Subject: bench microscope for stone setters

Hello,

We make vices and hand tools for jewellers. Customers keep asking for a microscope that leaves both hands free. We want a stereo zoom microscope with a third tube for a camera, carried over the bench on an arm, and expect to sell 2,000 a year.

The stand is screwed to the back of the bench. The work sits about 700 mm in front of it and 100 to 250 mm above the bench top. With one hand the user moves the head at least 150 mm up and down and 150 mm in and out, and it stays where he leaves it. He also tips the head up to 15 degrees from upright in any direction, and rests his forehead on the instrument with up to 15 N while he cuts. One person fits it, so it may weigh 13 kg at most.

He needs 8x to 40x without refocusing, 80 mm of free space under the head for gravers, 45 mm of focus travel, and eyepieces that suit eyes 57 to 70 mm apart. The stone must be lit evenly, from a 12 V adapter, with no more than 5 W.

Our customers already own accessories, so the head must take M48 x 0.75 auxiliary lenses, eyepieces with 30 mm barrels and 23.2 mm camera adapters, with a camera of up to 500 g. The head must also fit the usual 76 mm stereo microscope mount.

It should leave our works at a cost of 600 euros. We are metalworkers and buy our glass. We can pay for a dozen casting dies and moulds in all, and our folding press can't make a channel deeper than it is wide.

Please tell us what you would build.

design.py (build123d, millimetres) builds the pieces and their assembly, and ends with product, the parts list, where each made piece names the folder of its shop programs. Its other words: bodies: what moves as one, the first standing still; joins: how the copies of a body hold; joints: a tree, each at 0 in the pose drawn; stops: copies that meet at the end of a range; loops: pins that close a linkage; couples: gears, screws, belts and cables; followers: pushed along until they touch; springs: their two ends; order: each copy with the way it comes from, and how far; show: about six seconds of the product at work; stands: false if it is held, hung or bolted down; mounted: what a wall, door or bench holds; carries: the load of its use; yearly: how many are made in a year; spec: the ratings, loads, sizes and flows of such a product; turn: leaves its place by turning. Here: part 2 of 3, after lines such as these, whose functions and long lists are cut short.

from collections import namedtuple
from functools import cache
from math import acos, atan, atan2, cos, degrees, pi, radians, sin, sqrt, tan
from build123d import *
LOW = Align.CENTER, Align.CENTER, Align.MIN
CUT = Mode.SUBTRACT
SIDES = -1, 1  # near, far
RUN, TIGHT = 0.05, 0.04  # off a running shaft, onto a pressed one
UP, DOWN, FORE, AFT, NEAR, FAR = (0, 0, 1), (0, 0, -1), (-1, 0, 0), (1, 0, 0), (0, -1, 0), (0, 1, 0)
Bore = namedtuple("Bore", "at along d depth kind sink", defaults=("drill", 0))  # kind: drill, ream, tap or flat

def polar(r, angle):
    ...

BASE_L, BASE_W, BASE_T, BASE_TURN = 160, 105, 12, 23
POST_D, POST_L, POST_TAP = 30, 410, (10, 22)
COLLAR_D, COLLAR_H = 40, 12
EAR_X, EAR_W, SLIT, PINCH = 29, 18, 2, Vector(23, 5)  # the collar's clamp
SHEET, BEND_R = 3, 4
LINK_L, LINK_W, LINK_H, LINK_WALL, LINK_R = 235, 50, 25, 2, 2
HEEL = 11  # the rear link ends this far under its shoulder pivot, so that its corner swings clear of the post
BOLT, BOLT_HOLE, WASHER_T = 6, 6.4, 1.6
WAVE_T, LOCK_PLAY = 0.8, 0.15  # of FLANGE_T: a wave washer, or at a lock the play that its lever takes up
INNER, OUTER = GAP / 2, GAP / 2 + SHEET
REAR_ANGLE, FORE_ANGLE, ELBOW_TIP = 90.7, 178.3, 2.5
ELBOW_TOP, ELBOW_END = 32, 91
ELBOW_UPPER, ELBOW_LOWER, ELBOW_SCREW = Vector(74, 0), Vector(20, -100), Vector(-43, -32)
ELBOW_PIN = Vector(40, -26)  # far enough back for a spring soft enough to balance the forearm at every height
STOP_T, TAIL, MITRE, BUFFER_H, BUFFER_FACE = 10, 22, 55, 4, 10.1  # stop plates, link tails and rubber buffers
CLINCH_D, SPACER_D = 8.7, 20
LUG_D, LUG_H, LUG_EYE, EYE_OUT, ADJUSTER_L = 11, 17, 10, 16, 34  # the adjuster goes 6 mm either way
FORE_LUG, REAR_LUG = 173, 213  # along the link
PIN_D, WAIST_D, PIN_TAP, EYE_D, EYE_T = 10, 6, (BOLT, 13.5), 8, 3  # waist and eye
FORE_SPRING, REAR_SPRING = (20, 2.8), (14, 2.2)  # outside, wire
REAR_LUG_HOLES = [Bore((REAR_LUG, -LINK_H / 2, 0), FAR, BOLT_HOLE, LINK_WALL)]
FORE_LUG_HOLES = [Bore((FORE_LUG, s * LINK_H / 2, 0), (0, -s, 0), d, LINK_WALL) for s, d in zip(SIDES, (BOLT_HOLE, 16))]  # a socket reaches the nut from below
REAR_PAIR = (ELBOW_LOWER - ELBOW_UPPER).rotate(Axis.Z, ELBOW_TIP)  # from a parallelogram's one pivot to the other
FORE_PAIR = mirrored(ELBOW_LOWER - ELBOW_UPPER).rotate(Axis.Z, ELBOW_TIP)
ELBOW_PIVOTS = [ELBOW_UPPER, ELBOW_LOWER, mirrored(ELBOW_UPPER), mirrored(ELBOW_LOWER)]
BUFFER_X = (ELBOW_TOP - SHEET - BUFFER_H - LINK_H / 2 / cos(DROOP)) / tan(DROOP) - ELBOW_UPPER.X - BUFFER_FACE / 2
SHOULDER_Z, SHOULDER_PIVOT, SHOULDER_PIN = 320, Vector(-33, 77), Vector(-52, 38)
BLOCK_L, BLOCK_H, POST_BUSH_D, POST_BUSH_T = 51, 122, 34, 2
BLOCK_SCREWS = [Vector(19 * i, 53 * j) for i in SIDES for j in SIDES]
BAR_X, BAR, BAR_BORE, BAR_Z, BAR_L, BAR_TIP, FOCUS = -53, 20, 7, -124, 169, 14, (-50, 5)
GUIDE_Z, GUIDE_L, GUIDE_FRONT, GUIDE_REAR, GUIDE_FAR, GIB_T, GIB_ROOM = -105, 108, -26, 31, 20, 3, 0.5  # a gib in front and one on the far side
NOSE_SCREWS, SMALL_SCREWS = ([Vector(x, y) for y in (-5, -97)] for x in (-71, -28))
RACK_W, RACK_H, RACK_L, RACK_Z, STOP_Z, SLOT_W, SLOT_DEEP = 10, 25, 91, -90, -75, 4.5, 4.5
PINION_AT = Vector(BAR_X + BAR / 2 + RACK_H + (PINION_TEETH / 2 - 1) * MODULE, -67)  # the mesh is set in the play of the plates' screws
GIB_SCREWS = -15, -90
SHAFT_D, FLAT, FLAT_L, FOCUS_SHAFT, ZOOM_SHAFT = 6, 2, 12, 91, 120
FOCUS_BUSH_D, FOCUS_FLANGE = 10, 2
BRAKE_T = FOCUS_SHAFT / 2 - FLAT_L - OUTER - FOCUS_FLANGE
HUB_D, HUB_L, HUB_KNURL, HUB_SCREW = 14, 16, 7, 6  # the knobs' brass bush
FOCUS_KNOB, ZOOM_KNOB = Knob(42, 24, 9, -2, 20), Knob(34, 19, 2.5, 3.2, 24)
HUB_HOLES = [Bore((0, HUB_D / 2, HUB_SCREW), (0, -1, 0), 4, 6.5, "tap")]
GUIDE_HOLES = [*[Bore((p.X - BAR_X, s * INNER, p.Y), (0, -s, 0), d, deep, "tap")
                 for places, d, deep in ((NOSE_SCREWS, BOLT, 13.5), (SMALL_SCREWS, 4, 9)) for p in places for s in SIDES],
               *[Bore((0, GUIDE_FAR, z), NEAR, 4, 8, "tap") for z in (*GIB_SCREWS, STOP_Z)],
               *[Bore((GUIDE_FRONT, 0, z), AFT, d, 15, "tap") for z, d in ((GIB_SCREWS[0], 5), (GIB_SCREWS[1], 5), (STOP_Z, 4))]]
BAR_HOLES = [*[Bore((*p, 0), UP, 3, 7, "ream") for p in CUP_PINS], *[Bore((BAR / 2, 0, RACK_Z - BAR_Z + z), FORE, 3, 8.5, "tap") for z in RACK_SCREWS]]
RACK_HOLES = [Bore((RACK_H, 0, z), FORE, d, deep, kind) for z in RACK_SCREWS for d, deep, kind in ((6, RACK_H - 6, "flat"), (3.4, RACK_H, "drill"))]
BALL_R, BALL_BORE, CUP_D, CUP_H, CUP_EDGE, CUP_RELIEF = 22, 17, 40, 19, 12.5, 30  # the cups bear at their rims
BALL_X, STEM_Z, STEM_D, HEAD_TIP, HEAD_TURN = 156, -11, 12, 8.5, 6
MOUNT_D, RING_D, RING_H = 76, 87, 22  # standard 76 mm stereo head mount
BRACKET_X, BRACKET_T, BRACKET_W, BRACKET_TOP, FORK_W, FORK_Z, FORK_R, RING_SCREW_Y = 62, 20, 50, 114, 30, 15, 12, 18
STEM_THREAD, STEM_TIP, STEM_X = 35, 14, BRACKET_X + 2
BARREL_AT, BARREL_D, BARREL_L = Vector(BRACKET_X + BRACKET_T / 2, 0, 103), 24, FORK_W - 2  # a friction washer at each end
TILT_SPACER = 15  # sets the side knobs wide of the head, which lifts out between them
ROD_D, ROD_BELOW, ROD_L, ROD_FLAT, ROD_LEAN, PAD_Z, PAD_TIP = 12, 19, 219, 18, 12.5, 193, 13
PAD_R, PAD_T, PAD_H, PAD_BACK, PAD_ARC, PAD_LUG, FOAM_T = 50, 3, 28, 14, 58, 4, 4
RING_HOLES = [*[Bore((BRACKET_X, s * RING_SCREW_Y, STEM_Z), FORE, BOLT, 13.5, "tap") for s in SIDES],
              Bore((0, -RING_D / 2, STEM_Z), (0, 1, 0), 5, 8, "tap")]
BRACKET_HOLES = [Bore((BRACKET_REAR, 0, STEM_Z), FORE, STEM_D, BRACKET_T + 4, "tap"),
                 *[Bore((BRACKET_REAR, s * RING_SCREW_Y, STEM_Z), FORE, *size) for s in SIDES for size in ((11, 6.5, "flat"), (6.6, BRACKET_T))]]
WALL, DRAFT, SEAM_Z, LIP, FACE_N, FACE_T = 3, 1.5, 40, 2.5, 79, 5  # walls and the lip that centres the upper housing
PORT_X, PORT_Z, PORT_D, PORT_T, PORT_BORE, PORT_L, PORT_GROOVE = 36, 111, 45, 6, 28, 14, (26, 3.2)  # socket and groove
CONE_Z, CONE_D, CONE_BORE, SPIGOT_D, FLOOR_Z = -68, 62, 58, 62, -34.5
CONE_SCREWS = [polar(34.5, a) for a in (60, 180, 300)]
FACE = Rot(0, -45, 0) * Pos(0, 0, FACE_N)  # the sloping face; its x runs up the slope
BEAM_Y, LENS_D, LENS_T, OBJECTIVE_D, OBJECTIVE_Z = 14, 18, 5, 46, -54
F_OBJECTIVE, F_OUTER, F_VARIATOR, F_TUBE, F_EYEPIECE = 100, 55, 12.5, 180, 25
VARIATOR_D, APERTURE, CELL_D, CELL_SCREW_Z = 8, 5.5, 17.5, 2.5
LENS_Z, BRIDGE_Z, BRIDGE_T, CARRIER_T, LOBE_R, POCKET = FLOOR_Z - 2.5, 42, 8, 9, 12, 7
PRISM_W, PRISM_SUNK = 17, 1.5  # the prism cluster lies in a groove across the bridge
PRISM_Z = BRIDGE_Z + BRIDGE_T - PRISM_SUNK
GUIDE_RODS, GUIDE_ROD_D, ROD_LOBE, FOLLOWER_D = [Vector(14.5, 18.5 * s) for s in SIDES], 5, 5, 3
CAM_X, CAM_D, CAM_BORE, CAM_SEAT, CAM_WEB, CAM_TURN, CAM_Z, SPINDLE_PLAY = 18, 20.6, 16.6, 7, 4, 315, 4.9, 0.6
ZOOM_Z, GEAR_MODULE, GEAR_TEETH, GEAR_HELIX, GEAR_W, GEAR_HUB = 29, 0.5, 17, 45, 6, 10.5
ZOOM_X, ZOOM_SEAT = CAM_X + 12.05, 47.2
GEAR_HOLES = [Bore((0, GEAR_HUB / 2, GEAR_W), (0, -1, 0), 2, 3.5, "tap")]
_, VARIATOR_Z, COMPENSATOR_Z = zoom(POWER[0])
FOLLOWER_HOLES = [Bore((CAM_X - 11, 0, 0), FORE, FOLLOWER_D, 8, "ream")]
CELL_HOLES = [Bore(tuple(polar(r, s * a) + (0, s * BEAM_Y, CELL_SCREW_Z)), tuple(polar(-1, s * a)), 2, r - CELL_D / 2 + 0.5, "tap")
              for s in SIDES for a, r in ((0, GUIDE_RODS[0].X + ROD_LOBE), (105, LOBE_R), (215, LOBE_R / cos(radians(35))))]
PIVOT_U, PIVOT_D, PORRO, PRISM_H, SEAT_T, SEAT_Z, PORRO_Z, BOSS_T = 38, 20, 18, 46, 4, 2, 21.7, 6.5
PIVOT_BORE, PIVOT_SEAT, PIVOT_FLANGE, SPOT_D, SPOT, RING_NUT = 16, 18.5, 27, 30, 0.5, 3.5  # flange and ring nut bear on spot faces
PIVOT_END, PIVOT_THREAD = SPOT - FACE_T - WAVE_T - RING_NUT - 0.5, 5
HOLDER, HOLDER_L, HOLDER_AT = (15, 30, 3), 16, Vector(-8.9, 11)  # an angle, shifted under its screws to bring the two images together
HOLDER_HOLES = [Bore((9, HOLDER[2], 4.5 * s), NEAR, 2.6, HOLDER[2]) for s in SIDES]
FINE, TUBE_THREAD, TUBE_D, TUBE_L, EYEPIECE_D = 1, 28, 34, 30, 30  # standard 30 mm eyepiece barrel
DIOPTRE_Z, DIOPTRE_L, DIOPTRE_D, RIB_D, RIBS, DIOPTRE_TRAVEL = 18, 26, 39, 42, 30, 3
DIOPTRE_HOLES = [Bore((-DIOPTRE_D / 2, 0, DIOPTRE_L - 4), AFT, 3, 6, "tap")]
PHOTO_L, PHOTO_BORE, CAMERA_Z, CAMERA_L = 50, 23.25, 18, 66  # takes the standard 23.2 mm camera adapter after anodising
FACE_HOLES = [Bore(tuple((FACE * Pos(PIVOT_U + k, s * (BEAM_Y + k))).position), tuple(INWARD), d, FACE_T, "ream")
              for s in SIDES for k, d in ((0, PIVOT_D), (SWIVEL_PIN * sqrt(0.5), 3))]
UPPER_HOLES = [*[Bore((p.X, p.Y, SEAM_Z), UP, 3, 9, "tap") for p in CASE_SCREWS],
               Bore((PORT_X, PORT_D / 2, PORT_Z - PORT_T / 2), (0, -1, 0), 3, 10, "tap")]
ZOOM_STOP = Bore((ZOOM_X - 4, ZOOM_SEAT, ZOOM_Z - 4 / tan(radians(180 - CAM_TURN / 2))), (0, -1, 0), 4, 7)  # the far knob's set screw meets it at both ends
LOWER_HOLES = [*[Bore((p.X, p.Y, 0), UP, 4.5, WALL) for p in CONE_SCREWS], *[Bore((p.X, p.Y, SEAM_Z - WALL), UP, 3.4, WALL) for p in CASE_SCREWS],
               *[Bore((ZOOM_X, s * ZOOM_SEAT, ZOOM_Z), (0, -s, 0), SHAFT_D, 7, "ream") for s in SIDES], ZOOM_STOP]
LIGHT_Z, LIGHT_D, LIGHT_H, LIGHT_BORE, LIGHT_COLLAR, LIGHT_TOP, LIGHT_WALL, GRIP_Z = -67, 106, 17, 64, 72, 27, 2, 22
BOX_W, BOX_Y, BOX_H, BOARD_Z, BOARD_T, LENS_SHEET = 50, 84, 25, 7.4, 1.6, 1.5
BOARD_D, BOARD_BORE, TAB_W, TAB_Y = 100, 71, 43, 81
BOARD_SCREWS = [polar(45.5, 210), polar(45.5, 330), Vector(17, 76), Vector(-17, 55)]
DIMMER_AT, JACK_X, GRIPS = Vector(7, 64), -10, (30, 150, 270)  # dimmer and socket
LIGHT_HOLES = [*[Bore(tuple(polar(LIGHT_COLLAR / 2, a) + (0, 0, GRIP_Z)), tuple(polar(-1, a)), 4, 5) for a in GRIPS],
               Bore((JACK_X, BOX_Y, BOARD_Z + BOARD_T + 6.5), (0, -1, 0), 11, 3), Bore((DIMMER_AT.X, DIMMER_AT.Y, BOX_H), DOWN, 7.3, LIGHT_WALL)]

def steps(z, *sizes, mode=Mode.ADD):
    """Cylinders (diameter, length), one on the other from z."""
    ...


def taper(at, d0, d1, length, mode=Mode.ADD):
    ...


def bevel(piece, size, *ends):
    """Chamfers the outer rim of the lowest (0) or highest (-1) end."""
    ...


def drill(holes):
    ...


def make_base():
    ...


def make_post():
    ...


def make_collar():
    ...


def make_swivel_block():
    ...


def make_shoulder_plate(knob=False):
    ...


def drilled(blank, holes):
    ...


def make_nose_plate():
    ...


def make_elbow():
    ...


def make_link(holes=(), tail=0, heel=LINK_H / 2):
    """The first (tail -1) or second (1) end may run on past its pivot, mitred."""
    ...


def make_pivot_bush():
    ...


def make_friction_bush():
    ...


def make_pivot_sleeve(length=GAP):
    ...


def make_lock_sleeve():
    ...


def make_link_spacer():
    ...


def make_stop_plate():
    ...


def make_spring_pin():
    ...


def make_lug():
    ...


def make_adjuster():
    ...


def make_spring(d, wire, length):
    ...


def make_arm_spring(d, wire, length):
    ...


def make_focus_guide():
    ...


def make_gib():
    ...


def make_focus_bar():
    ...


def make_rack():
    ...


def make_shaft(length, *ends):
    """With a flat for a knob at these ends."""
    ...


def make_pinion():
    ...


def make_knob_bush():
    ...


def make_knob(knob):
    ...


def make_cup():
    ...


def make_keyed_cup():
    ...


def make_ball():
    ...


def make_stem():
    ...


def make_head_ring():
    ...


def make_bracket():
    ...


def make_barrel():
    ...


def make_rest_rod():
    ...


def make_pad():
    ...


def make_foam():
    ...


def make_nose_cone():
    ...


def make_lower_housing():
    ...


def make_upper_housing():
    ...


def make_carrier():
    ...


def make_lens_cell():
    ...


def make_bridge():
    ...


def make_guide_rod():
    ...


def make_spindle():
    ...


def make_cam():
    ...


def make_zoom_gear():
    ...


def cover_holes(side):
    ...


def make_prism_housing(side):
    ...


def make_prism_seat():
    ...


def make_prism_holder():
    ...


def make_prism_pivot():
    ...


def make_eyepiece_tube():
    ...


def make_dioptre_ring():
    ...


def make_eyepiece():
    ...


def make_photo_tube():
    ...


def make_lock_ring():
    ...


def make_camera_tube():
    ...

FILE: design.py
# ---- Ring light
def light_body(wall):
    with BuildPart() as body:
        taper((0, 0, 0), LIGHT_D - 2 * wall, LIGHT_D - 2 * wall - 1, LIGHT_H - wall)
        fillet(body.faces().sort_by(Axis.Z)[-1].edges(), 4 - wall)
        with BuildSketch():
            with Locations((0, BOX_Y / 2)):
                RectangleRounded(BOX_W - 2 * wall, BOX_Y - 2 * wall, 4 - wall)
        extrude(amount=BOX_H - wall, taper=1.5)
        fillet(body.faces().sort_by(Axis.Z)[-1].edges(), 3 - wall)
    return body.part

def light_moulding():
    with BuildPart() as housing:
        add(light_body(0))
        add(light_body(LIGHT_WALL), mode=CUT)
        taper((0, 0, 0), LIGHT_BORE + 5, LIGHT_BORE + 6, BOX_H - 1)
        taper((0, 0, LIGHT_H - 1), LIGHT_COLLAR + 0.4, LIGHT_COLLAR - 0.2, LIGHT_TOP - LIGHT_H + 1)
        taper((0, 0, 0), LIGHT_BORE + 1, LIGHT_BORE, LIGHT_TOP, CUT)
        for p in BOARD_SCREWS:
            taper(p + (0, 0, BOARD_Z + BOARD_T), 4.4, 4.8, (BOX_H if p.Y > 0 else LIGHT_H) - 1 - BOARD_Z - BOARD_T)
            with Locations(p):
                steps(BOARD_Z + BOARD_T, (1.7, 6), mode=CUT)
    return housing.part


def make_light_housing():
    return drilled(light_moulding(), LIGHT_HOLES)


def ring_sheet(d, bore, width, reach, thickness, holes=()):
    with BuildPart() as sheet:
        with BuildSketch():
            Circle(d / 2)
            with Locations((0, reach / 2)):
                RectangleRounded(width, reach, 4)
            Circle(bore / 2, mode=CUT)
            for p, size in holes:
                with Locations(p):
                    Circle(size / 2, mode=CUT)
        extrude(amount=thickness)
    return sheet.part


def make_light_cover():
    return ring_sheet(LIGHT_D, LIGHT_BORE + 1, BOX_W, BOX_Y, LENS_SHEET)


def make_board():
    return ring_sheet(BOARD_D, BOARD_BORE, TAB_W, TAB_Y, BOARD_T, [(p, 2.4) for p in BOARD_SCREWS] + [(DIMMER_AT + (4.8 * s, 0), 2.8) for s in SIDES])


# ---- Bought parts
def socket(z, across, depth):
    with BuildSketch(Plane.XY.offset(z)) as sketch:
        RegularPolygon(across / 2, 6, major_radius=False)
    extrude(sketch.sketch, -depth, mode=CUT)


def screw(d, length, head, height, form="button"):
    with BuildPart() as part:
        if form == "sunk":
            taper((0, 0, -height), d, head, height)
        elif head:
            steps(0, (head, height))
            fillet(part.faces().sort_by(Axis.Z)[-1].edges(), height * (0.8 if form == "button" else 0.1))
        steps(-length, (d, length))
        socket(0 if form == "sunk" else height, d * (0.62 if head else 0.5), d * 0.38)
    return part.part


def nut(d, across, height, collar=0, dome=False):
    with BuildPart() as part:
        with BuildSketch():
            RegularPolygon(across / 2, 6, major_radius=False)
        extrude(amount=height)
        if collar:
            steps(height, (across - 0.5, collar))
            fillet(part.faces().sort_by(Axis.Z)[-1].edges(), across / 2 - 0.5 if dome else 0.7)
        steps(0, (d, height + (2.4 if dome else collar)), mode=CUT)
    return part.part


def washer(bore, d, thickness):
    with BuildPart() as part:
        steps(0, (d, thickness))
        steps(0, (bore, thickness), mode=CUT)
    return part.part


def hex_bolt(d, length, across, height):
    with BuildPart() as bolt:
        add(nut(d, across, height))
        steps(-length, (d, length + height))
    return bolt.part


def ring_nut():
    with BuildPart() as part:
        add(washer(PIVOT_D, PIVOT_FLANGE, RING_NUT))
        with PolarLocations(PIVOT_FLANGE / 2, 4):
            Box(3, 3, RING_NUT, align=LOW, mode=CUT)
    return part.part


def buffer():
    with BuildPart() as part:
        taper((0, 0, -BUFFER_H), BUFFER_FACE, 12, BUFFER_H)
    return part.part


def sleeve(z, bore, *sizes):
    with BuildPart() as part:
        steps(z, *sizes)
        if bore:
            steps(z, (bore, sum(length for _, length in sizes)), mode=CUT)
    return part.part


def lever(length, hub, top, tip, stud=0, d=BOLT):
    with BuildPart() as part:
        for x, z, w, h in (0, 0.75 * top, 0.6, 0.5), (0.7 * length, 0.22 * top + 0.7 * (tip - 3), 0.6, 0.36), (length, tip - 3.5, 0.68, 0.45):
            with BuildSketch(Plane((x, 0, z), x_dir=(0, 1, 0), z_dir=AFT)):
                RectangleRounded(w * hub, h * hub, 2)
        loft(ruled=True)
        taper((0, 0, 0.25 * top), hub, 0.85 * hub, 0.7 * top)
        steps(0, (0.72 * hub, 0.25 * top))
        steps(0.95 * top - 4, (4, 8), mode=CUT)
        steps(-stud, (d, stud or 12), mode=Mode.ADD if stud else CUT)
    return part.part

def star_knob(stud=16, d=32, thread=6, hub=(12, 10)):
    with BuildPart() as knob:
        with BuildSketch(Plane.XY.offset(hub[1])) as star:
            Circle(d / 2)
            with PolarLocations(d * 0.56, 7):
                Circle(d * 0.15, mode=CUT)
            fillet(star.vertices(), d * 0.06)
        extrude(amount=hub[1] + 1)
        fillet(knob.faces().sort_by(Axis.Z)[-1].edges(), 1.5)
        steps(-stud, (thread, stud), hub)
    return knob.part


def thumb_screw(d, length, head, height):
    with BuildPart() as part:
        steps(-length, (d, length), (head, height))
        bevel(part, head / 12, -1)
        with PolarLocations(head * 0.53, 16):
            steps(0, (head * 0.12, height), mode=CUT)
    return part.part


def lens(d, edge, *bulges):
    with BuildPart() as glass:
        with BuildSketch(Plane.XZ):
            with BuildLine():
                Line((d / 2, 0), (d / 2, edge))
                Line((0, -bulges[0]), (0, edge + bulges[1]))
                TangentArc((0, -bulges[0]), (d / 2, 0), tangent=(1, 0))
                TangentArc((0, edge + bulges[1]), (d / 2, edge), tangent=(1, 0))
            make_face()
        revolve(axis=Axis.Z)
    return glass.part


def porro_pair(side):
    """Two crossed prisms: the beam enters on the axis and leaves one width aside each way."""
    with BuildPart() as glass:
        for place, way in (Pos(0, side * PORRO / 2) * Rot(0, 0, 90), 1), (Pos(PORRO / 2, side * PORRO), -1):
            with BuildPart(mode=Mode.PRIVATE) as prism:
                with BuildSketch(Plane.XZ):
                    Trapezoid(2 * PORRO, PORRO - 1, 45, align=LOW[1:], rotation=90 - 90 * way)
                extrude(amount=PORRO / 2, both=True)
                with BuildSketch():
                    SlotOverall(2 * PORRO - 0.2, PORRO - 0.2)
                extrude(amount=PORRO, both=True, mode=Mode.INTERSECT)
            add(place * prism.part)
    return glass.part


def prism_cluster():
    """A splitter block, and over them a half-penta prism that tips both beams by 45 degrees."""
    half, rise = PRISM_W / 2, PRISM_Z + PRISM_W - PIVOT_U * sqrt(2)  # the beam meets the silvered roof this far above the half-penta's base, which reflects it onto the pivots' axis
    roof, branch = half * tan(radians(22.5)), Vector(PORT_X, -BEAM_Y)
    with BuildPart() as glass:
        with BuildSketch(Plane.XZ):
            Polygon((-half, 0), (half, 0), (half, PRISM_W + rise - roof), (-half, PRISM_W + rise + roof), (-rise - half * sqrt(2), PRISM_W), (-half, PRISM_W), align=None)
        extrude(amount=BEAM_Y + half, both=True)
        with Locations(Pos(branch / 2 + (0, BEAM_Y, half)) * Rot(0, 0, degrees(atan2(branch.Y, branch.X)))):
            Box(branch.length + 12, 12, 12)
    return glass.part


def dimmer_body():
    with BuildPart() as body:
        Box(9.5, 11, 13, align=LOW)
        steps(13, (7, 5))
        steps(10, (SHAFT_D, 8), mode=CUT)
    return body.part


def control_knob():
    with BuildPart() as knob:
        steps(0, (15, 16))
        bevel(knob, 1, -1)
        steps(0, (SHAFT_D + RUN, 9), mode=CUT)
        drill([Bore((7.5, 0, 5), FORE, 3, 5.5)])
    return knob.part


# ---- Places
def at(frame, p, y=0):
    """The point p of a plate's sketch, in the plane y."""
    return frame * Pos(p.X, y, p.Y)


def out(frame, p, side, y):
    """The same, y from the middle on one side, with z pointing out."""
    return at(frame, p, side * y) * Rot(-90 * side, 0, 0)


def seat(frame, hole, sunk=0):
    """A screw's place in a hole."""
    return frame * Location(Plane(hole.at, z_dir=-Vector(hole.along))) * Pos(0, 0, -sunk)


FLAT_UP = Rot(90, 0, 0)  # stands a flat piece up, its z toward the near side
SHOULDER = Pos(0, 0, SHOULDER_Z)
COLLAR = SHOULDER * Pos(0, 0, -BLOCK_H / 2 - POST_BUSH_T - COLLAR_H) * Rot(0, 0, 40)
REAR_LINKS = [at(SHOULDER, p) * Rot(0, -REAR_ANGLE, 0) for p in (SHOULDER_PIVOT, SHOULDER_PIVOT + REAR_PAIR)]
ELBOW = at(at(SHOULDER, SHOULDER_PIVOT + polar(LINK_L, REAR_ANGLE)) * Rot(0, -ELBOW_TIP, 0), -ELBOW_UPPER)
FORE_LINKS = [at(ELBOW, p) * Rot(0, ELBOW_TIP - FORE_ANGLE, 0) for p in ELBOW_PIVOTS[2:]]
NOSE = Pos((FORE_LINKS[0] * Pos(LINK_L, 0, 0)).position)
GUIDE = NOSE * Pos(BAR_X, 0, 0)
BALL = GUIDE * Pos(0, 0, BAR_Z - CUP_H - CUP_EDGE)
HEAD = BALL * Rot(0, 0, HEAD_TURN) * Rot(0, -HEAD_TIP, 0) * Pos(-BALL_X, 0, -STEM_Z)
REST = HEAD * Pos(BARREL_AT) * Rot(0, ROD_LEAN, 0)
PAD = REST * Pos(0, 0, PAD_Z) * Rot(0, -PAD_TIP, 0)
PORT = HEAD * Pos(PORT_X, 0, PORT_Z)
LIGHT = HEAD * Pos(0, 0, LIGHT_Z)
SWIVELS = [HEAD * FACE * Pos(PIVOT_U, s * BEAM_Y) for s in SIDES]
TUBES = [place * Pos(PORRO, s * PORRO, SEAT_Z + PRISM_H) for s, place in zip(SIDES, SWIVELS)]
HOLDERS = [place * Location(Plane((HOLDER_AT.X, s * HOLDER_AT.Y, SEAT_Z + 0.5 + SEAT_T), FORE, FAR)) for s, place in zip(SIDES, SWIVELS)]
LUGS = [link * Pos(x, 0, -LINK_H / 2) * Rot(180, 0, 0) for link, x in ((REAR_LINKS[1], REAR_LUG), (FORE_LINKS[1], FORE_LUG))]
SPRING_PINS = [at(SHOULDER, SHOULDER_PIN), at(ELBOW, ELBOW_PIN)]
ANCHORS = [(pin.position, (lug * Pos(-EYE_OUT, 0, LUG_EYE)).position) for pin, lug in zip(SPRING_PINS, LUGS)]
SPRING_ENDS = [(a - (b - a).normalized() * (WAIST_D + wire) / 2, b - (b - a).normalized() * slack)  # the hooks lie behind the pin and against the eye
               for (a, b), (_, wire), slack in zip(ANCHORS, (REAR_SPRING, FORE_SPRING), (0.65, 0.05))]
REAR_SPRING_L, FORE_SPRING_L = ((b - a).length for a, b in SPRING_ENDS)
LOW_SPRING_L, HIGH_SPRING_L = VARIATOR_Z - CARRIER_T / 2 - FLOOR_Z + POCKET, BRIDGE_Z - COMPENSATOR_Z - CARRIER_T / 2
ZOOM_SPRING = 6.6, 0.4

if __name__ == "__main__":
    grooved = cache(lambda d, length: sleeve(0, 0, (d + TIGHT / 2, length / 2), (d, length / 2)))
    link_bush, friction_bush, washer6, lock_nut = make_pivot_bush(), make_friction_bush(), washer(6.4, 12, WASHER_T), nut(6, 10, 5.2, 1.8)
    plate_screw, knob32 = screw(6, 16, 10.5, 3.3), star_knob()
    button, cap = cache(screw), cache(lambda d, length, head: screw(d, length, head, d, "cap"))
    grub, ring, glass = cache(lambda d, length: screw(d, length, 0, 0)), cache(washer), cache(lens)
    gib, spring_pin, lug, adjuster, nose_plate = make_gib(), make_spring_pin(), make_lug(), make_adjuster(), make_nose_plate()
    focus_knob, zoom_knob, carrier, guide_rod, gear = make_knob(FOCUS_KNOB), make_knob(ZOOM_KNOB), make_carrier(), make_guide_rod(), make_zoom_gear()
    prism_seat, pivot, tube, dioptre, eyepiece = make_prism_seat(), make_prism_pivot(), make_eyepiece_tube(), make_dioptre_ring(), make_eyepiece()
    spacer, stop_plate, knob_bush, tilt_knob = make_link_spacer(), make_stop_plate(), make_knob_bush(), star_knob(35)
    pivot_sleeve, lock_sleeve, cell, holder = make_pivot_sleeve(), make_lock_sleeve(), make_lens_cell(), make_prism_holder()
    arm_lever, grip_screw = lever(50, 14, 22, 30, 70), thumb_screw(3, 12, 5, 6)
    pivots = [(SHOULDER, SHOULDER_PIVOT), (SHOULDER, SHOULDER_PIVOT + REAR_PAIR), (ELBOW, ELBOW_PIVOTS[1]), (ELBOW, ELBOW_PIVOTS[3]), (NOSE, Vector()), (NOSE, FORE_PAIR)]
    fixed = [*[(SHOULDER, p) for p in (*BLOCK_SCREWS, SHOULDER_PIN)], (ELBOW, ELBOW_SCREW), *[(NOSE, p) for p in NOSE_SCREWS]]
    fixed = [*[out(*place, s, OUTER) for place in fixed for s in SIDES], out(ELBOW, ELBOW_PIN, 1, OUTER)]
    levers = [out(ELBOW, p, -1, OUTER + WASHER_T) * Rot(0, 0, a) for p, a in zip(ELBOW_PIVOTS[::2], (-85, 122))]
    carriers = [HEAD * Pos(0, 0, z) for z in (VARIATOR_Z, COMPENSATOR_Z)]
    gears = [HEAD * Pos(CAM_X, 0, ZOOM_Z), HEAD * Pos(ZOOM_X, 0, ZOOM_Z) * FLAT_UP]
    pinion, zoom_shaft, board = at(NOSE, PINION_AT) * FLAT_UP * Rot(0, 0, 180), gears[1] * Rot(0, 0, 180), LIGHT * Pos(0, 0, BOARD_Z)
    hubs = [shaft * Rot(0, a, 0) * Pos(0, 0, length / 2 - FLAT_L) for shaft, length in ((pinion, FOCUS_SHAFT), (zoom_shaft, ZOOM_SHAFT)) for a in (0, 180)]
    dimmer = board * Pos(DIMMER_AT + (0, 0, BOARD_T))
    springs = [Location(Plane(a, (b - a).cross(Vector(0, 1, 0)), b - a)) for a, b in SPRING_ENDS]
    assembly = Compound(children=[
        Rot(0, 0, BASE_TURN) * make_base(),  # Base-1
        Pos(0, 0, BASE_T) * make_post(),  # Post-1
        Pos(0, 0, 0.1) * Rot(180, 0, 0) * screw(10, 30, 22.4, 6.2, "sunk"),  # Post screw-1
        COLLAR * make_collar(),  # Collar-1
        out(COLLAR, PINCH, 1, EAR_W / 2) * washer(5.3, 10, 1),  # Collar washer-1
        out(COLLAR, PINCH, 1, EAR_W / 2 + 1) * lever(45, 14, 21, 30, 20, 5),  # Collar screw-1
        SHOULDER * make_swivel_block(),  # Swivel block-1
        *[SHOULDER * Rot(a, 0, 0) * Pos(0, 0, BLOCK_H / 2) * sleeve(-24, POST_D, (POST_BUSH_D + 2 * TIGHT, 24), (42, POST_BUSH_T)) for a in (180, 0)],  # Post bush
        SHOULDER * Pos(0, -INNER, 0) * FLAT_UP * make_shoulder_plate(),  # Near shoulder plate-1
        SHOULDER * Pos(0, OUTER, 0) * FLAT_UP * make_shoulder_plate(True),  # Far shoulder plate-1
        out(SHOULDER, Vector(), 1, (POST_D - RUN) / 2 + 20) * star_knob(20, 50, 8, (18, 15)),  # Swing knob-1
        REAR_LINKS[0] * FLAT_UP * make_link(heel=HEEL),  # Link-1
        FORE_LINKS[0] * FLAT_UP * make_link(tail=-1),  # Fore link-1
        REAR_LINKS[1] * FLAT_UP * make_link(REAR_LUG_HOLES, 1),  # Rear spring link-1
        FORE_LINKS[1] * FLAT_UP * make_link(FORE_LUG_HOLES),  # Fore spring link-1
        *[out(place, Vector(x, 0), s, LINK_W / 2) * friction_bush for place, x in ((REAR_LINKS[0], LINK_L), (FORE_LINKS[0], 0)) for s in SIDES],  # Friction bush
        *[at(ELBOW, p) * FLAT_UP * spacer for p in ELBOW_PIVOTS[::2]],  # Link spacer
        *[out(place, Vector(x, 0), s, LINK_W / 2) * link_bush for place, x in ((REAR_LINKS[0], 0), (FORE_LINKS[0], LINK_L)) for s in SIDES],  # Pivot bush
        *[out(place, Vector(x, 0), s, LINK_W / 2) * link_bush for place in (REAR_LINKS[1], FORE_LINKS[1]) for x in (0, LINK_L) for s in SIDES],  # Pivot bush
        *[at(*place) * FLAT_UP * pivot_sleeve for place in pivots],  # Pivot sleeve
        *[out(*place, s, INNER - WAVE_T) * ring(10.2, 18, WAVE_T) for place in pivots for s in SIDES],  # Wave washer
        *[at(ELBOW, p) * FLAT_UP * lock_sleeve for p in ELBOW_PIVOTS[::2]],  # Lock sleeve
        ELBOW * make_elbow(),  # Elbow-1
        *[out(*place, -1, OUTER + WASHER_T) * button(6, 70, 10.5, 3.3) for place in pivots],  # Pivot bolt
        *[out(*place, -1, OUTER) * washer6 for place in pivots],  # Pivot washer
        *[out(*place, 1, OUTER) * lock_nut for place in pivots],  # Pivot nut
        *[place * Pos(0, 0, WASHER_T) * plate_screw for place in fixed],  # Plate screw
        *[place * washer6 for place in fixed],  # Plate washer
        *[place * arm_lever for place in levers],  # Arm lever
        *[place * Pos(0, 0, 0.95 * 22) * button(4, 4, 8, 3) for place in levers],  # Arm lever screw
        *[out(ELBOW, p, -1, OUTER) * washer6 for p in ELBOW_PIVOTS[::2]],  # Lever washer
        *[out(ELBOW, p, 1, OUTER) * sleeve(-0.9, 6, (CLINCH_D, 0.9), (11, 4)) for p in ELBOW_PIVOTS[::2]],  # Lever nut
        *[ELBOW * Pos(0, y, 0) * FLAT_UP * stop_plate for y in (STOP_T - INNER, INNER)],  # Stop plate
        *[ELBOW * Pos(BUFFER_X, 16 * s, ELBOW_TOP - SHEET) * buffer() for s in SIDES],  # Buffer
        *[place * FLAT_UP * spring_pin for place in SPRING_PINS],  # Spring pin
        *[place * lug for place in LUGS],  # Lug
        *[place * Pos(0, 0, -LINK_WALL) * Rot(180, 0, 0) * lock_nut for place in LUGS],  # Lug nut
        *[place * Pos(-EYE_OUT, 0, LUG_EYE) * Rot(0, -90, 0) * adjuster for place in LUGS],  # Adjuster
        *[place * Pos(LUG_D / 2, 0, LUG_EYE) * Rot(0, 90, 0) * nut(5, 8, 4.7, 1.5) for place in LUGS],  # Adjuster nut
        springs[0] * make_arm_spring(*REAR_SPRING, REAR_SPRING_L),  # Rear spring-1
        springs[1] * make_arm_spring(*FORE_SPRING, FORE_SPRING_L),  # Fore spring-1
        *[NOSE * Pos(0, y, 0) * FLAT_UP * nose_plate for y in (-INNER, OUTER)],  # Nose plate
        *[out(NOSE, p, s, OUTER) * ring(4.3, 9, 0.8) for p in SMALL_SCREWS for s in SIDES],  # Guide washer
        *[out(NOSE, p, s, OUTER + 0.8) * button(4, 10, 7.6, 2.2) for p in SMALL_SCREWS for s in SIDES],  # Guide screw
        GUIDE * make_focus_guide(),  # Focus guide-1
        *[GUIDE * Rot(0, 0, a) * Pos(-BAR / 2, 0, 0) * Rot(0, -90, 0) * gib for a in (0, -90)],  # Gib
        *[GUIDE * Pos(-BAR / 2 - GIB_T - 12, 0, z) * Rot(0, -90, 0) * grub(5, 12) for z in GIB_SCREWS],  # Gib screw
        *[out(GUIDE, Vector(0, z), 1, BAR / 2 + GIB_T + 10) * hex_bolt(4, 10, 7, 2.8) for z in GIB_SCREWS],  # Side gib screw
        out(GUIDE, Vector(0, STOP_Z), 1, BAR / 2 + 10.5) * grub(4, 10),  # Gib keeper-1
        seat(GUIDE, GUIDE_HOLES[-1]) * cap(4, 20, 7),  # Focus stop-1
        GUIDE * Pos(0, 0, BAR_Z) * make_focus_bar(),  # Focus bar-1
        GUIDE * Pos(BAR / 2, 0, RACK_Z) * make_rack(),  # Rack-1
        *[seat(GUIDE * Pos(BAR / 2, 0, RACK_Z), h, h.depth) * cap(3, 12, 5.5) for h in RACK_HOLES[::2]],  # Rack screw
        pinion * make_pinion(),  # Pinion-1
        *[out(NOSE, PINION_AT, s, OUTER) * sleeve(-4, SHAFT_D, (FOCUS_BUSH_D + TIGHT, 4), (14, FOCUS_FLANGE)) for s in SIDES],  # Focus bush
        hubs[0] * Pos(0, 0, -BRAKE_T) * ring(6.2, HUB_D, BRAKE_T),  # Brake washer-1
        *[hubs[1] * Pos(0, 0, -BRAKE_T / k) * ring(6.2, 12.5, BRAKE_T / 2) for k in (1, 2)],  # Brake spring
        hubs[1] * knob_bush,  # Tension bush-1
        seat(hubs[1], HUB_HOLES[0], (HUB_D - SHAFT_D + RUN) / 2 - 10) * grub(4, 10),  # Tension screw-1
        *[place * knob_bush for place in (hubs[0], *hubs[2:])],  # Knob bush
        *[seat(place, HUB_HOLES[0], HUB_D / 2 - FLAT - 10) * grub(4, 10) for place in (hubs[0], *hubs[2:])],  # Knob screw
        *[place * Pos(0, 0, FOCUS_KNOB.proud) * focus_knob for place in hubs[:2]],  # Focus knob
        BALL * make_keyed_cup(),  # Keyed cup-1
        BALL * Rot(180, 0, 0) * make_cup(),  # Cup-1
        *[seat(GUIDE * Pos(0, 0, BAR_Z), h, h.depth) * grooved(3, 12) for h in BAR_HOLES[:2]],  # Cup pin
        BALL * Pos(0, 0, 250 - CUP_EDGE - CUP_H - 6.5) * sleeve(-250, 0, (6, 250)),  # Draw rod-1
        BALL * Rot(180, 0, 0) * Pos(0, 0, CUP_EDGE + CUP_H) * nut(6, 10, 4.8, 7.2, True),  # Dome nut-1
        GUIDE * Pos(0, 0, BAR_Z + BAR_L) * washer6,  # Lever washer-3
        GUIDE * Pos(0, 0, BAR_Z + BAR_L + WASHER_T) * Rot(0, 0, 180) * lever(63, 17, 31, 45),  # Ball lever-1
        GUIDE * Pos(0, 0, BAR_Z + BAR_L + WASHER_T + 0.95 * 31) * button(4, 4, 8.5, 4.5),  # Ball lever screw-1
        HEAD * Pos(BALL_X, 0, STEM_Z) * make_ball(),  # Ball-1
        HEAD * Pos(STEM_X, 0, STEM_Z) * Rot(0, 90, 0) * make_stem(),  # Stem-1
        seat(HEAD, BRACKET_HOLES[0]) * washer(13, 24, 2.5),  # Stem washer-1
        seat(HEAD, BRACKET_HOLES[0], -2.5) * nut(12, 18, 10.8),  # Stem nut-1
        HEAD * make_bracket(),  # Bracket-1

        HEAD * make_head_ring(),  # Head ring-1
        *[seat(HEAD, h, h.depth) * cap(6, 25, 10) for h in BRACKET_HOLES[1::2]],  # Ring screw
        seat(HEAD, RING_HOLES[-1], (RING_D - MOUNT_D + RUN) / 2 - 8) * thumb_screw(5, 8, 20, 12),  # Ring knob-1
        REST * FLAT_UP * make_barrel(),  # Barrel-1
        *[out(REST, Vector(), s, BARREL_L / 2) * ring(BOLT_HOLE, BARREL_D, (FORK_W - BARREL_L) / 2) for s in SIDES],  # Friction washer
        *[out(REST, Vector(), s, BRACKET_W / 2) * washer6 for s in SIDES],  # Tilt washer
        *[out(REST, Vector(), s, BRACKET_W / 2 + WASHER_T) * ring(BOLT_HOLE, 12, TILT_SPACER) for s in SIDES],  # Tilt spacer
        *[out(REST, Vector(), s, BRACKET_W / 2 + WASHER_T + TILT_SPACER) * tilt_knob for s in SIDES],  # Tilt knob
        REST * Pos(ROD_D / 2 + 16, 0, 0) * Rot(0, 90, 0) * knob32,  # Rest knob-1
        REST * make_rest_rod(),  # Rest rod-1
        PAD * make_pad(),  # Pad-1
        PAD * Pos(-PAD_BACK - PAD_R, 0, 0) * Rot(0, 0, -PAD_ARC) * make_foam(),  # Foam-1
        out(PAD, Vector(), 1, 2 * PAD_LUG) * ring(5.3, 10, 0.5),  # Pad washer-1
        out(PAD, Vector(), 1, 2 * PAD_LUG + 0.5) * button(5, 12, 9.5, 2.75),  # Pad screw-1
        HEAD * make_nose_cone(),  # Nose cone-1
        HEAD * Pos(0, 0, OBJECTIVE_Z - 7.2) * lens(OBJECTIVE_D, 7, 1, 3),  # Objective-1
        *[HEAD * Pos(0, s * BEAM_Y, LENS_Z - LENS_T / 2 + 0.1) * glass(LENS_D, LENS_T - 1, 0.4, 1) for s in SIDES],  # Zoom lens
        *[carriers[1] * Pos(0, s * BEAM_Y, -LENS_T / 2 + 0.1) * glass(LENS_D, LENS_T - 1, 0.4, 1) for s in SIDES],  # Zoom lens
        *[carriers[0] * Pos(0, s * BEAM_Y, 1 - LENS_T / 2) * glass(VARIATOR_D, 3.5, -0.6, -0.6) for s in SIDES],  # Variator lens
        *[carriers[0] * Pos(0, s * BEAM_Y) * cell for s in SIDES],  # Lens cell
        *[seat(carriers[0], h, h.depth - 3.5) * grub(2, 3) for h in CELL_HOLES],  # Cell screw
        *[HEAD * Pos(0, s * BEAM_Y, PRISM_Z - LENS_T - 0.15) * glass(LENS_D, LENS_T - 0.5, 0.2, 0.4) for s in SIDES],  # Tube lens
        *[HEAD * Pos(p) * guide_rod for p in GUIDE_RODS],  # Guide rod
        *[place * carrier for place in carriers],  # Carrier
        *[seat(place, FOLLOWER_HOLES[0], 8) * grooved(FOLLOWER_D, 12) for place in carriers],  # Follower
        *[HEAD * Pos(p.X, p.Y, FLOOR_Z - POCKET) * make_spring(*ZOOM_SPRING, LOW_SPRING_L) for p in GUIDE_RODS],  # Variator spring
        *[HEAD * Pos(p.X, p.Y, BRIDGE_Z - HIGH_SPRING_L) * make_spring(*ZOOM_SPRING, HIGH_SPRING_L) for p in GUIDE_RODS],  # Compensator spring
        HEAD * Pos(CAM_X, 0, 0) * make_spindle(),  # Spindle-1
        HEAD * Pos(CAM_X, 0, CAM_Z) * make_cam(),  # Cam-1
        HEAD * Pos(CAM_X, 0, BRIDGE_Z - SPINDLE_PLAY) * ring(4.1, 8, SPINDLE_PLAY),  # Spindle washer-1
        *[place * gear for place in gears],  # Zoom gear
        *[seat(place, GEAR_HOLES[0], (GEAR_HUB - SHAFT_D + RUN) / 2 - 3) * grub(2, 3) for place in gears],  # Gear screw
        HEAD * Pos(0, 0, BRIDGE_Z) * make_bridge(),  # Bridge-1
        *[HEAD * Pos(p.X, p.Y, BRIDGE_Z + BRIDGE_T) * Rot(0, 0, 30) * nut(3, 5.5, 2.4) for p in GUIDE_RODS],  # Bridge nut
        HEAD * Pos(0, 0, PRISM_Z) * prism_cluster(),  # Prism cluster-1
        HEAD * make_lower_housing(),  # Lower housing-1
        *[HEAD * Pos(p.X, p.Y, WALL) * cap(4, 10, 7) for p in CONE_SCREWS],  # Cone screw
        zoom_shaft * make_shaft(ZOOM_SHAFT, *SIDES),  # Zoom shaft-1
        *[zoom_shaft * Rot(0, a, 0) * Pos(0, 0, ZOOM_SEAT) * ring(6.4, 12, ZOOM_SHAFT / 2 - FLAT_L - ZOOM_SEAT) for a in (0, 180)],  # Zoom washer
        *[place * Pos(0, 0, ZOOM_KNOB.proud) * zoom_knob for place in hubs[2:]],  # Zoom knob
        seat(HEAD, ZOOM_STOP, 6) * grooved(4, 14),  # Zoom stop-1
        HEAD * make_upper_housing(),  # Upper housing-1
        *[seat(HEAD, h) * cap(3, 10, 5.5) for h in LOWER_HOLES[3:7]],  # Case screw
        *[place * pivot for place in SWIVELS],  # Prism pivot
        *[place * Pos(0, 0, SPOT - FACE_T - WAVE_T) * ring(20.2, PIVOT_FLANGE, WAVE_T) for place in SWIVELS],  # Pivot spring washer
        *[place * Pos(0, 0, PIVOT_END + 0.5) * ring_nut() for place in SWIVELS],  # Ring nut
        *[seat(HEAD, h, FACE_T) * grooved(3, 10) for h in FACE_HOLES[1::2]],  # Swivel stop
        *[place * holder for place in HOLDERS],  # Prism holder
        *[seat(place, h) * button(2, 6, 4, 1.6) for place in HOLDERS for h in HOLDER_HOLES],  # Holder screw
        *[place * Pos(0, 0, SEAT_Z + 0.5 + SEAT_T * (s < 0)) * Rot(180 * (s < 0), 0, 0) * prism_seat for s, place in zip(SIDES, SWIVELS)],  # Prism seat
        SWIVELS[0] * Pos(0, 0, SEAT_Z + PORRO_Z) * porro_pair(-1),  # Near prisms-1
        SWIVELS[1] * Pos(0, 0, SEAT_Z + PORRO_Z) * porro_pair(1),  # Far prisms-1
        SWIVELS[0] * Pos(0, 0, SEAT_Z) * make_prism_housing(-1),  # Near prism housing-1
        SWIVELS[1] * Pos(0, 0, SEAT_Z) * make_prism_housing(1),  # Far prism housing-1
        *[seat(place * Pos(0, 0, SEAT_Z), h) * button(2, 6, 4, 1.6) for s, place in zip(SIDES, SWIVELS) for h in cover_holes(s)],  # Cover screw
        *[place * tube for place in TUBES],  # Eyepiece tube
        *[place * Pos(0, 0, DIOPTRE_Z) * dioptre for place in TUBES],  # Dioptre ring
        *[seat(place * Pos(0, 0, DIOPTRE_Z), DIOPTRE_HOLES[0], (DIOPTRE_D - EYEPIECE_D + RUN) / 2 - 4) * grub(3, 4) for place in TUBES],  # Eyepiece screw
        *[place * Pos(0, 0, DIOPTRE_Z + DIOPTRE_L) * eyepiece for place in TUBES],  # Eyepiece
        *[place * Pos(0, 0, DIOPTRE_Z + DIOPTRE_L + 10.1) * glass(25, 15, 0.6, 0.6) for place in TUBES],  # Eyepiece lens
        PORT * make_photo_tube(),
        seat(HEAD, UPPER_HOLES[-1], (PORT_D - PORT_GROOVE[0]) / 2 - 12) * thumb_screw(3, 12, 12, 6),  # Port screw-1
        PORT * Pos(0, 0, PHOTO_L) * make_lock_ring(),  # Lock ring-1
        PORT * Pos(0, 0, CAMERA_Z) * make_camera_tube(),  # Camera tube-1
        LIGHT * make_light_housing(),  # Light housing-1
        *[seat(LIGHT, h) * sleeve(-4, 3, (4, 4)) for h in LIGHT_HOLES[:3]],  # Insert
        *[seat(LIGHT, h, (LIGHT_COLLAR - CONE_D + 2) / 2 - 12) * grip_screw for h in LIGHT_HOLES[:3]],  # Light screw
        board * make_board(),  # Board-1
        *[board * Pos(p) * Rot(180, 0, 0) * button(2.2, 6.5, 4.2, 1.8) for p in BOARD_SCREWS],  # Board screw
        dimmer * dimmer_body(),  # Dimmer-1
        dimmer * sleeve(10, 0, (SHAFT_D, 18)),  # Dimmer shaft-1
        dimmer * Pos(0, 0, 19) * control_knob(),  # Dimmer knob-1
        dimmer * Pos(SHAFT_D / 2 + 4, 0, 19 + 5) * Rot(0, 90, 0) * grub(3, 4),  # Dimmer screw-1
        LIGHT * Pos(0, 0, -LENS_SHEET) * make_light_cover(),  # Light cover-1
    ])


def copies(name, *numbers):
    return [f"{name}-{k}" for k in numbers]


def upto(name, first, last):
    return copies(name, *range(first, last + 1))


def point(frame, *p):
    return tuple((frame * Pos(*p)).position) if p else tuple(frame.position)


def way(frame, *direction):
    return tuple((frame * Pos(*direction)).position - frame.position)


def thread(male, d, pitch, start, end):
    return {"male": male, "d": d, "pitch": pitch, "from": start, "to": end}


def axial(male, d, pitch, z0, z1):
    return [thread(male, d, pitch, (0, 0, z0), (0, 0, z1))]


def made(material, finish, *names, **more):
    return {name: {"folder": name.lower().replace(" ", "_"), "material": material, "finish": finish, **more} for name in names}


def standard(size, *names, **more):
    return {name: {"bought": size, **more} for name in names}


def unit(what, material, finish, *names, **more):
    return standard(what, *names, material=material, finish=finish, **more)


def joint(name, kind, on, moves, frame, axis, span, **more):
    return {"name": name, "type": kind, "on": on, "moves": moves, "at": point(frame), "axis": way(frame, *axis), **({"range": span} if span else {}), **more}


def put(names, frame, direction, travel):
    return {"put": [names] if isinstance(names, str) else names, "from": way(frame, *direction), "travel": travel}


def screwed(names, frame, holes, travel=25):
    return [put(name, frame, -Vector(h.along), travel) for name, h in zip(names, holes)]


def both_sides(first, last, *names, frame=Location()):
    """Odd copies come from the near side, even ones from the far side."""
    return [put(upto(name, first, last)[k::2], frame, (0, s, 0), 30) for name in names for k, s in enumerate(SIDES)]


def axles(first, last):
    return [*[copy for name in ("Pivot sleeve", "Pivot bolt", "Pivot washer", "Pivot nut") for copy in upto(name, first, last)], *upto("Wave washer", 2 * first - 1, 2 * last)]


def bolted(*pivots):
    return [put(copies("Pivot washer", *pivots), WORLD, NEAR, 20), put(copies("Pivot bolt", *pivots), WORLD, NEAR, 80), put(copies("Pivot nut", *pivots), WORLD, FAR, 20)]


def link_group(k, name, *pivots, lock=0, lug=0):
    if lock:
        inside = [put(f"Link spacer-{lock}", (REAR_LINKS + FORE_LINKS)[k - 1], AFT if lock == 1 else FORE, 55)]
    else:
        inside = [put(f"Lug nut-{lug}", LUGS[lug - 1], AFT if lug == 1 else DOWN, 70), put(f"Lug-{lug}", LUGS[lug - 1], UP, 20),
                  put(f"Adjuster-{lug}", LUGS[lug - 1], FORE, 30), put(f"Adjuster nut-{lug}", LUGS[lug - 1], AFT, 15)]
    return {"group": f"link {k}", "steps": [
        {"put": [name]}, *inside, put(BUSHES[name][::2], WORLD, NEAR, 10), put(BUSHES[name][1::2], WORLD, FAR, 10),
        put(copies("Pivot sleeve", *pivots) + [f"Lock sleeve-{lock}"] * bool(lock), WORLD, NEAR, 60),
        *[put(copies("Wave washer", *[2 * p - (s < 0) for p in pivots]), WORLD, (0, s, 0), 10) for s in SIDES]]}


def knob_steps(name, frame, *hubs):
    return [step for k, (s, (bush, screw)) in enumerate(zip(SIDES, hubs), 1) for step in (
        {"group": f"{name} {k}", "steps": [{"put": [bush]}, put(screw, frame, DOWN, 12), put(f"{name}-{k}", frame, (0, s, 0), 20)]},
        put(f"@{name} {k}", frame, (0, s, 0), 20))]


def eye_steps(k, side):
    """The prisms are aligned on the swivelling seat before their housing goes on."""
    place = SWIVELS[k - 1]
    return [{"group": f"eye {k}", "steps": [
        {"put": [f"Prism pivot-{k}"]}, put(f"Prism seat-{k}", place, UP, 10), put(f"Prism holder-{k}", place, UP, 10), put(upto("Holder screw", 2 * k - 1, 2 * k), place, UP, 35),
        put(f"{side} prisms-1", place, AFT, 40), put(f"{side} prism housing-1", place, UP, 50),
        *screwed(upto("Cover screw", 3 * k - 2, 3 * k), place, cover_holes(SIDES[k - 1]), 10), put(f"Eyepiece tube-{k}", place, UP, 15), put(f"Dioptre ring-{k}", place, UP, 20)]},
        put(f"@eye {k}", place, UP, 20), put(f"Pivot spring washer-{k}", place, DOWN, 10), put(f"Ring nut-{k}", place, DOWN, 10)]


WORLD = Location()
PORT_OUT, PORT_SLACK = 230, 3 * 360
BUSHES = {"Link-1": upto("Pivot bush", 1, 2) + upto("Friction bush", 1, 2), "Fore link-1": upto("Pivot bush", 3, 4) + upto("Friction bush", 3, 4),
          "Rear spring link-1": upto("Pivot bush", 5, 8), "Fore spring link-1": upto("Pivot bush", 9, 12)}
FOCUS_HUBS, ZOOM_HUBS = [("Knob bush-1", "Knob screw-1"), ("Tension bush-1", "Tension screw-1")], [(f"Knob bush-{k}", f"Knob screw-{k}") for k in (2, 3)]
ALUMINIUM, STEEL, BLACK, PAINT = "aluminium 6061-T6", "free-cutting steel 11SMnPb30", "#1a1a1c anodised", "#2e2f31 paint"
ARM_LEVER, BALL_LEVER = "adjustable clamping lever M6 x 70, lever 50 mm, zinc", "ratchet clamping lever, M6 female, 63 mm, tall hub, zinc"
pieces = {
    **made("mild steel S235", "#1f1f21 paint", "Base"), **made("steel C45", "chrome", "Post"),
    **made("aluminium 5052-H32", PAINT, "Near shoulder plate", "Far shoulder plate", "Nose plate", "Elbow"), **made("aluminium 5052-H32", BLACK, "Collar", "Stop plate"),
    **made("aluminium 6063-T6", PAINT, "Link", "Fore link", "Rear spring link", "Fore spring link"),
    **made("aluminium 6063-T6", BLACK, "Swivel block", "Focus guide", "Focus bar", "Prism holder"),
    **made(ALUMINIUM, BLACK, "Cup", "Keyed cup", "Bracket", "Head ring", "Rest rod", "Nose cone", "Carrier", "Bridge", "Prism seat", "Link spacer", "Lens cell",
           "Eyepiece tube", "Dioptre ring", "Eyepiece", "Photo tube", "Lock ring", "Camera tube"),
    **made(STEEL, "zinc steel", "Spring pin", "Adjuster"), **made(STEEL, "blackened steel", "Lug", "Ball", "Stem", "Barrel"),
    **made("stainless steel 303", "stainless steel", "Zoom shaft", "Guide rod", "Spindle", "Pivot sleeve", "Lock sleeve"), **made("alloy steel 42CrMo4", "blackened steel", "Pinion"),
    **made("brass C360", "brass", "Rack", "Knob bush", "Tension bush", "Zoom gear", "Cam"), **made("brass C360", "blackened brass", "Prism pivot"),
    **made("spring steel", "nickel", "Rear spring", "Fore spring"), **made("stainless steel 304", "stainless steel", "Variator spring", "Compensator spring"),
    **made("acetal (POM)", "black plastic", "Pivot bush", "Gib"), **made("phenolic laminate", "#3a2a20 plastic", "Friction bush"),
    **made("ABS", "black plastic", "Focus knob", "Pad"), **made("ABS", "#3c3d42 plastic", "Zoom knob"),
    **made("aluminium A380", "#f0f0ee paint", "Lower housing", "Upper housing", "Near prism housing", "Far prism housing", inside="black paint"),  # matt, against stray light
    **made("foam", "black foam", "Foam"), **made("ABS", "white plastic", "Light housing"), **made("acrylic", "clear", "Light cover"), **made("FR4", "white", "Board"),
    **standard("ISO10642 M10x30", "Post screw"), **standard("ISO7380 M6x70", "Pivot bolt", finish="zinc steel"),
    **standard("ISO7380 M6x16", "Plate screw", finish="zinc steel"), **standard("ISO7089 M4", "Guide washer"), **standard("ISO7089 M5", "Collar washer"), **standard("FOOT 12x4", "Buffer"),
    **standard("ISO7089 M6", "Pivot washer", "Plate washer", "Lever washer"), **standard("ISO7089 M6", "Tilt washer", finish="blackened steel"),
    **standard("ISO7040 M6", "Pivot nut", "Lug nut"), **standard("CLINCH M6", "Lever nut"),
    **standard("ISO7040 M5", "Adjuster nut"), **standard("ISO7380 M4x10", "Guide screw", finish="zinc steel"),
    **standard("ISO4762 M4x20", "Focus stop"), **standard("ROD M6x250", "Draw rod"),  # classes 12.9 and 8.8
    **standard("ISO4026 M5x12", "Gib screw"), **standard("ISO4762 M3x12", "Rack screw"), **standard("ISO4017 M4x10", "Side gib screw"),
    **standard("DIN1587 M6", "Dome nut"), **standard("ISO7089 M12", "Stem washer", finish="blackened steel"),
    **standard("ISO4032 M12", "Stem nut", finish="blackened steel"), **standard("ISO4762 M6x25", "Ring screw", finish="blackened steel"), **standard("ISO7380 M5x12", "Pad screw"),
    **standard("ISO4026 M2x3", "Gear screw", "Cell screw"), **standard("ISO4026 M4x10", "Knob screw", "Gib keeper"), **standard("ISO4032 M3", "Bridge nut"), **standard("ISO4762 M4x10", "Cone screw"),
    **standard("ISO4762 M3x10", "Case screw"), **standard("ISO7045 M2x6", "Cover screw", "Holder screw"),
    **standard("ISO4026 M3x4", "Eyepiece screw", "Dimmer screw"), **standard("INSERT M3x4", "Insert"), **standard("TAPPING 2.2x6.5", "Board screw"),
    **unit("flanged plain bush 30 x 34 x 26, flange 42, plastic", "filled pa6 with solid lubricant", "black plastic", "Post bush", grams=9),
    **unit("flanged sintered bush 6 x 10 x 6, flange 14 x 2", "sintered bronze", "bronze", "Focus bush"),

    **unit("adjustable clamping lever M5 x 20, lever 45 mm, zinc", "zinc", "black paint", "Collar screw", grams=37, threads=axial(True, 5, 0.8, 0, -20)),
    **unit(ARM_LEVER, "zinc", "black paint", "Arm lever", grams=38, threads=axial(True, 6, 1, -50, -70)), **unit(ARM_LEVER, "steel", "zinc steel", "Arm lever screw"),
    **unit(BALL_LEVER, "zinc", "#55565c paint", "Ball lever", grams=55, threads=axial(False, 6, 1, 0, 12)), **unit(BALL_LEVER, "steel", "zinc steel", "Ball lever screw"),
    **unit("star knob 50, M8x20 stud with brass tip", "pa6, glass-filled", "black plastic", "Swing knob", grams=40, threads=axial(True, 8, 1.25, 0, -20)),
    **unit("star knob 32, M6x16 stud, DIN 6336", "pa6, glass-filled", "black plastic", "Rest knob", grams=15, threads=axial(True, 6, 1, 0, -16)),
    **unit("star knob 32, M6x35 stud, DIN 6336", "pa6, glass-filled", "black plastic", "Tilt knob", grams=19, threads=axial(True, 6, 1, 0, -35)),
    **unit(f"aluminium round spacer M6 x {TILT_SPACER}, plain, outside 12", ALUMINIUM, BLACK, "Tilt spacer"),
    **unit("friction washer 6.4 x 24 x 1, resin-bonded lining", "phenolic laminate", "black plastic", "Friction washer"),
    **unit("friction washer 6.2 x 14 x 1.5, resin-bonded lining", "phenolic laminate", "black plastic", "Brake washer"),
    **unit("brass-tipped grub screw M4 x 10", "steel", "blackened steel", "Tension screw", threads=axial(True, 4, 0.7, 0, -10)),
    **unit("slotted ring or lock nut M20x1, 4 slots, 27 x 3.5", "brass", "black paint", "Ring nut", threads=axial(False, PIVOT_D, FINE, 0, RING_NUT)),
    **unit("knurled thumb screw M3 x 12, head 12 x 6", "brass", "nickel", "Port screw", threads=axial(True, 3, 0.5, 0, -12)),
    **unit("knurled knob 20, M5x8 steel stud", "pa6, glass-filled", "black plastic", "Ring knob", grams=6, threads=axial(True, 5, 0.8, 0, -8)),
    **unit("knurled thumb screw M3 x 12, head 5 x 6", "brass", "nickel", "Light screw", threads=axial(True, 3, 0.5, 0, -12)),
    **unit("disc spring DIN 2093 B, 12.5 x 6.2 x 0.5, 293 N", "spring steel", "blackened steel", "Brake spring", flexible=True),
    **unit("wave spring washer 20 x 27 x 0.4, for 20 mm shaft, 150 N", "spring steel", "blackened steel", "Pivot spring washer", flexible=True),
    **unit("wave spring washer 10 x 18 x 0.3, 100 N", "spring steel", "steel", "Wave washer", flexible=True),
    **unit("wave spring washer 4 x 8 x 0.15, 15 N", "spring steel", "steel", "Spindle washer", flexible=True),
    **unit("wave spring washer 6 x 12 x 0.3, 60 N", "spring steel", "steel", "Zoom washer", flexible=True),
    **unit("wave spring washer 5 x 10 x 0.25, 60 N", "spring steel", "steel", "Pad washer", flexible=True),
    **unit("half-length grooved pin ISO 8745 3 x 12", "steel", "steel", "Follower", "Cup pin"), **unit("half-length grooved pin ISO 8745 3 x 10", "steel", "steel", "Swivel stop"),
    **unit("half-length grooved pin ISO 8745 4 x 14", "steel", "steel", "Zoom stop"),
    **unit(f"achromatic doublet {OBJECTIVE_D} mm, f {F_OBJECTIVE} mm", "glass", "clear", "Objective"),
    **unit(f"achromatic doublet {LENS_D} mm, f {F_OUTER} mm", "glass", "clear", "Zoom lens"),
    **unit(f"negative achromatic doublet {VARIATOR_D} mm, f -{F_VARIATOR} mm", "glass", "clear", "Variator lens"),
    **unit(f"achromatic doublet {LENS_D} mm, f {F_TUBE} mm", "glass", "clear", "Tube lens"),
    **unit(f"cemented wide-field lens group 25 mm, f {F_EYEPIECE} mm (10x)", "glass", "clear", "Eyepiece lens"),
    **unit("cemented Porro prisms 36 x 18, BaK4, left hand", "glass", "clear", "Near prisms"), **unit("cemented Porro prisms 36 x 18, BaK4, right hand", "glass", "clear", "Far prisms"),
    **unit("half-penta prism on a beam splitter, BaK4", "glass", "clear", "Prism cluster"),
    **unit("PCB potentiometer 9 mm with switch, 50k linear, 12 V 1 A", "zinc steel", "zinc steel", "Dimmer", "Dimmer shaft", grams=3),
    **unit("control knob with set screw, 15 x 16, 6 mm shaft, aluminium", ALUMINIUM, "aluminium", "Dimmer knob",
           threads=[thread(False, 3, 0.5, (7.5, 0, 5), (SHAFT_D / 2, 0, 5))]),
}
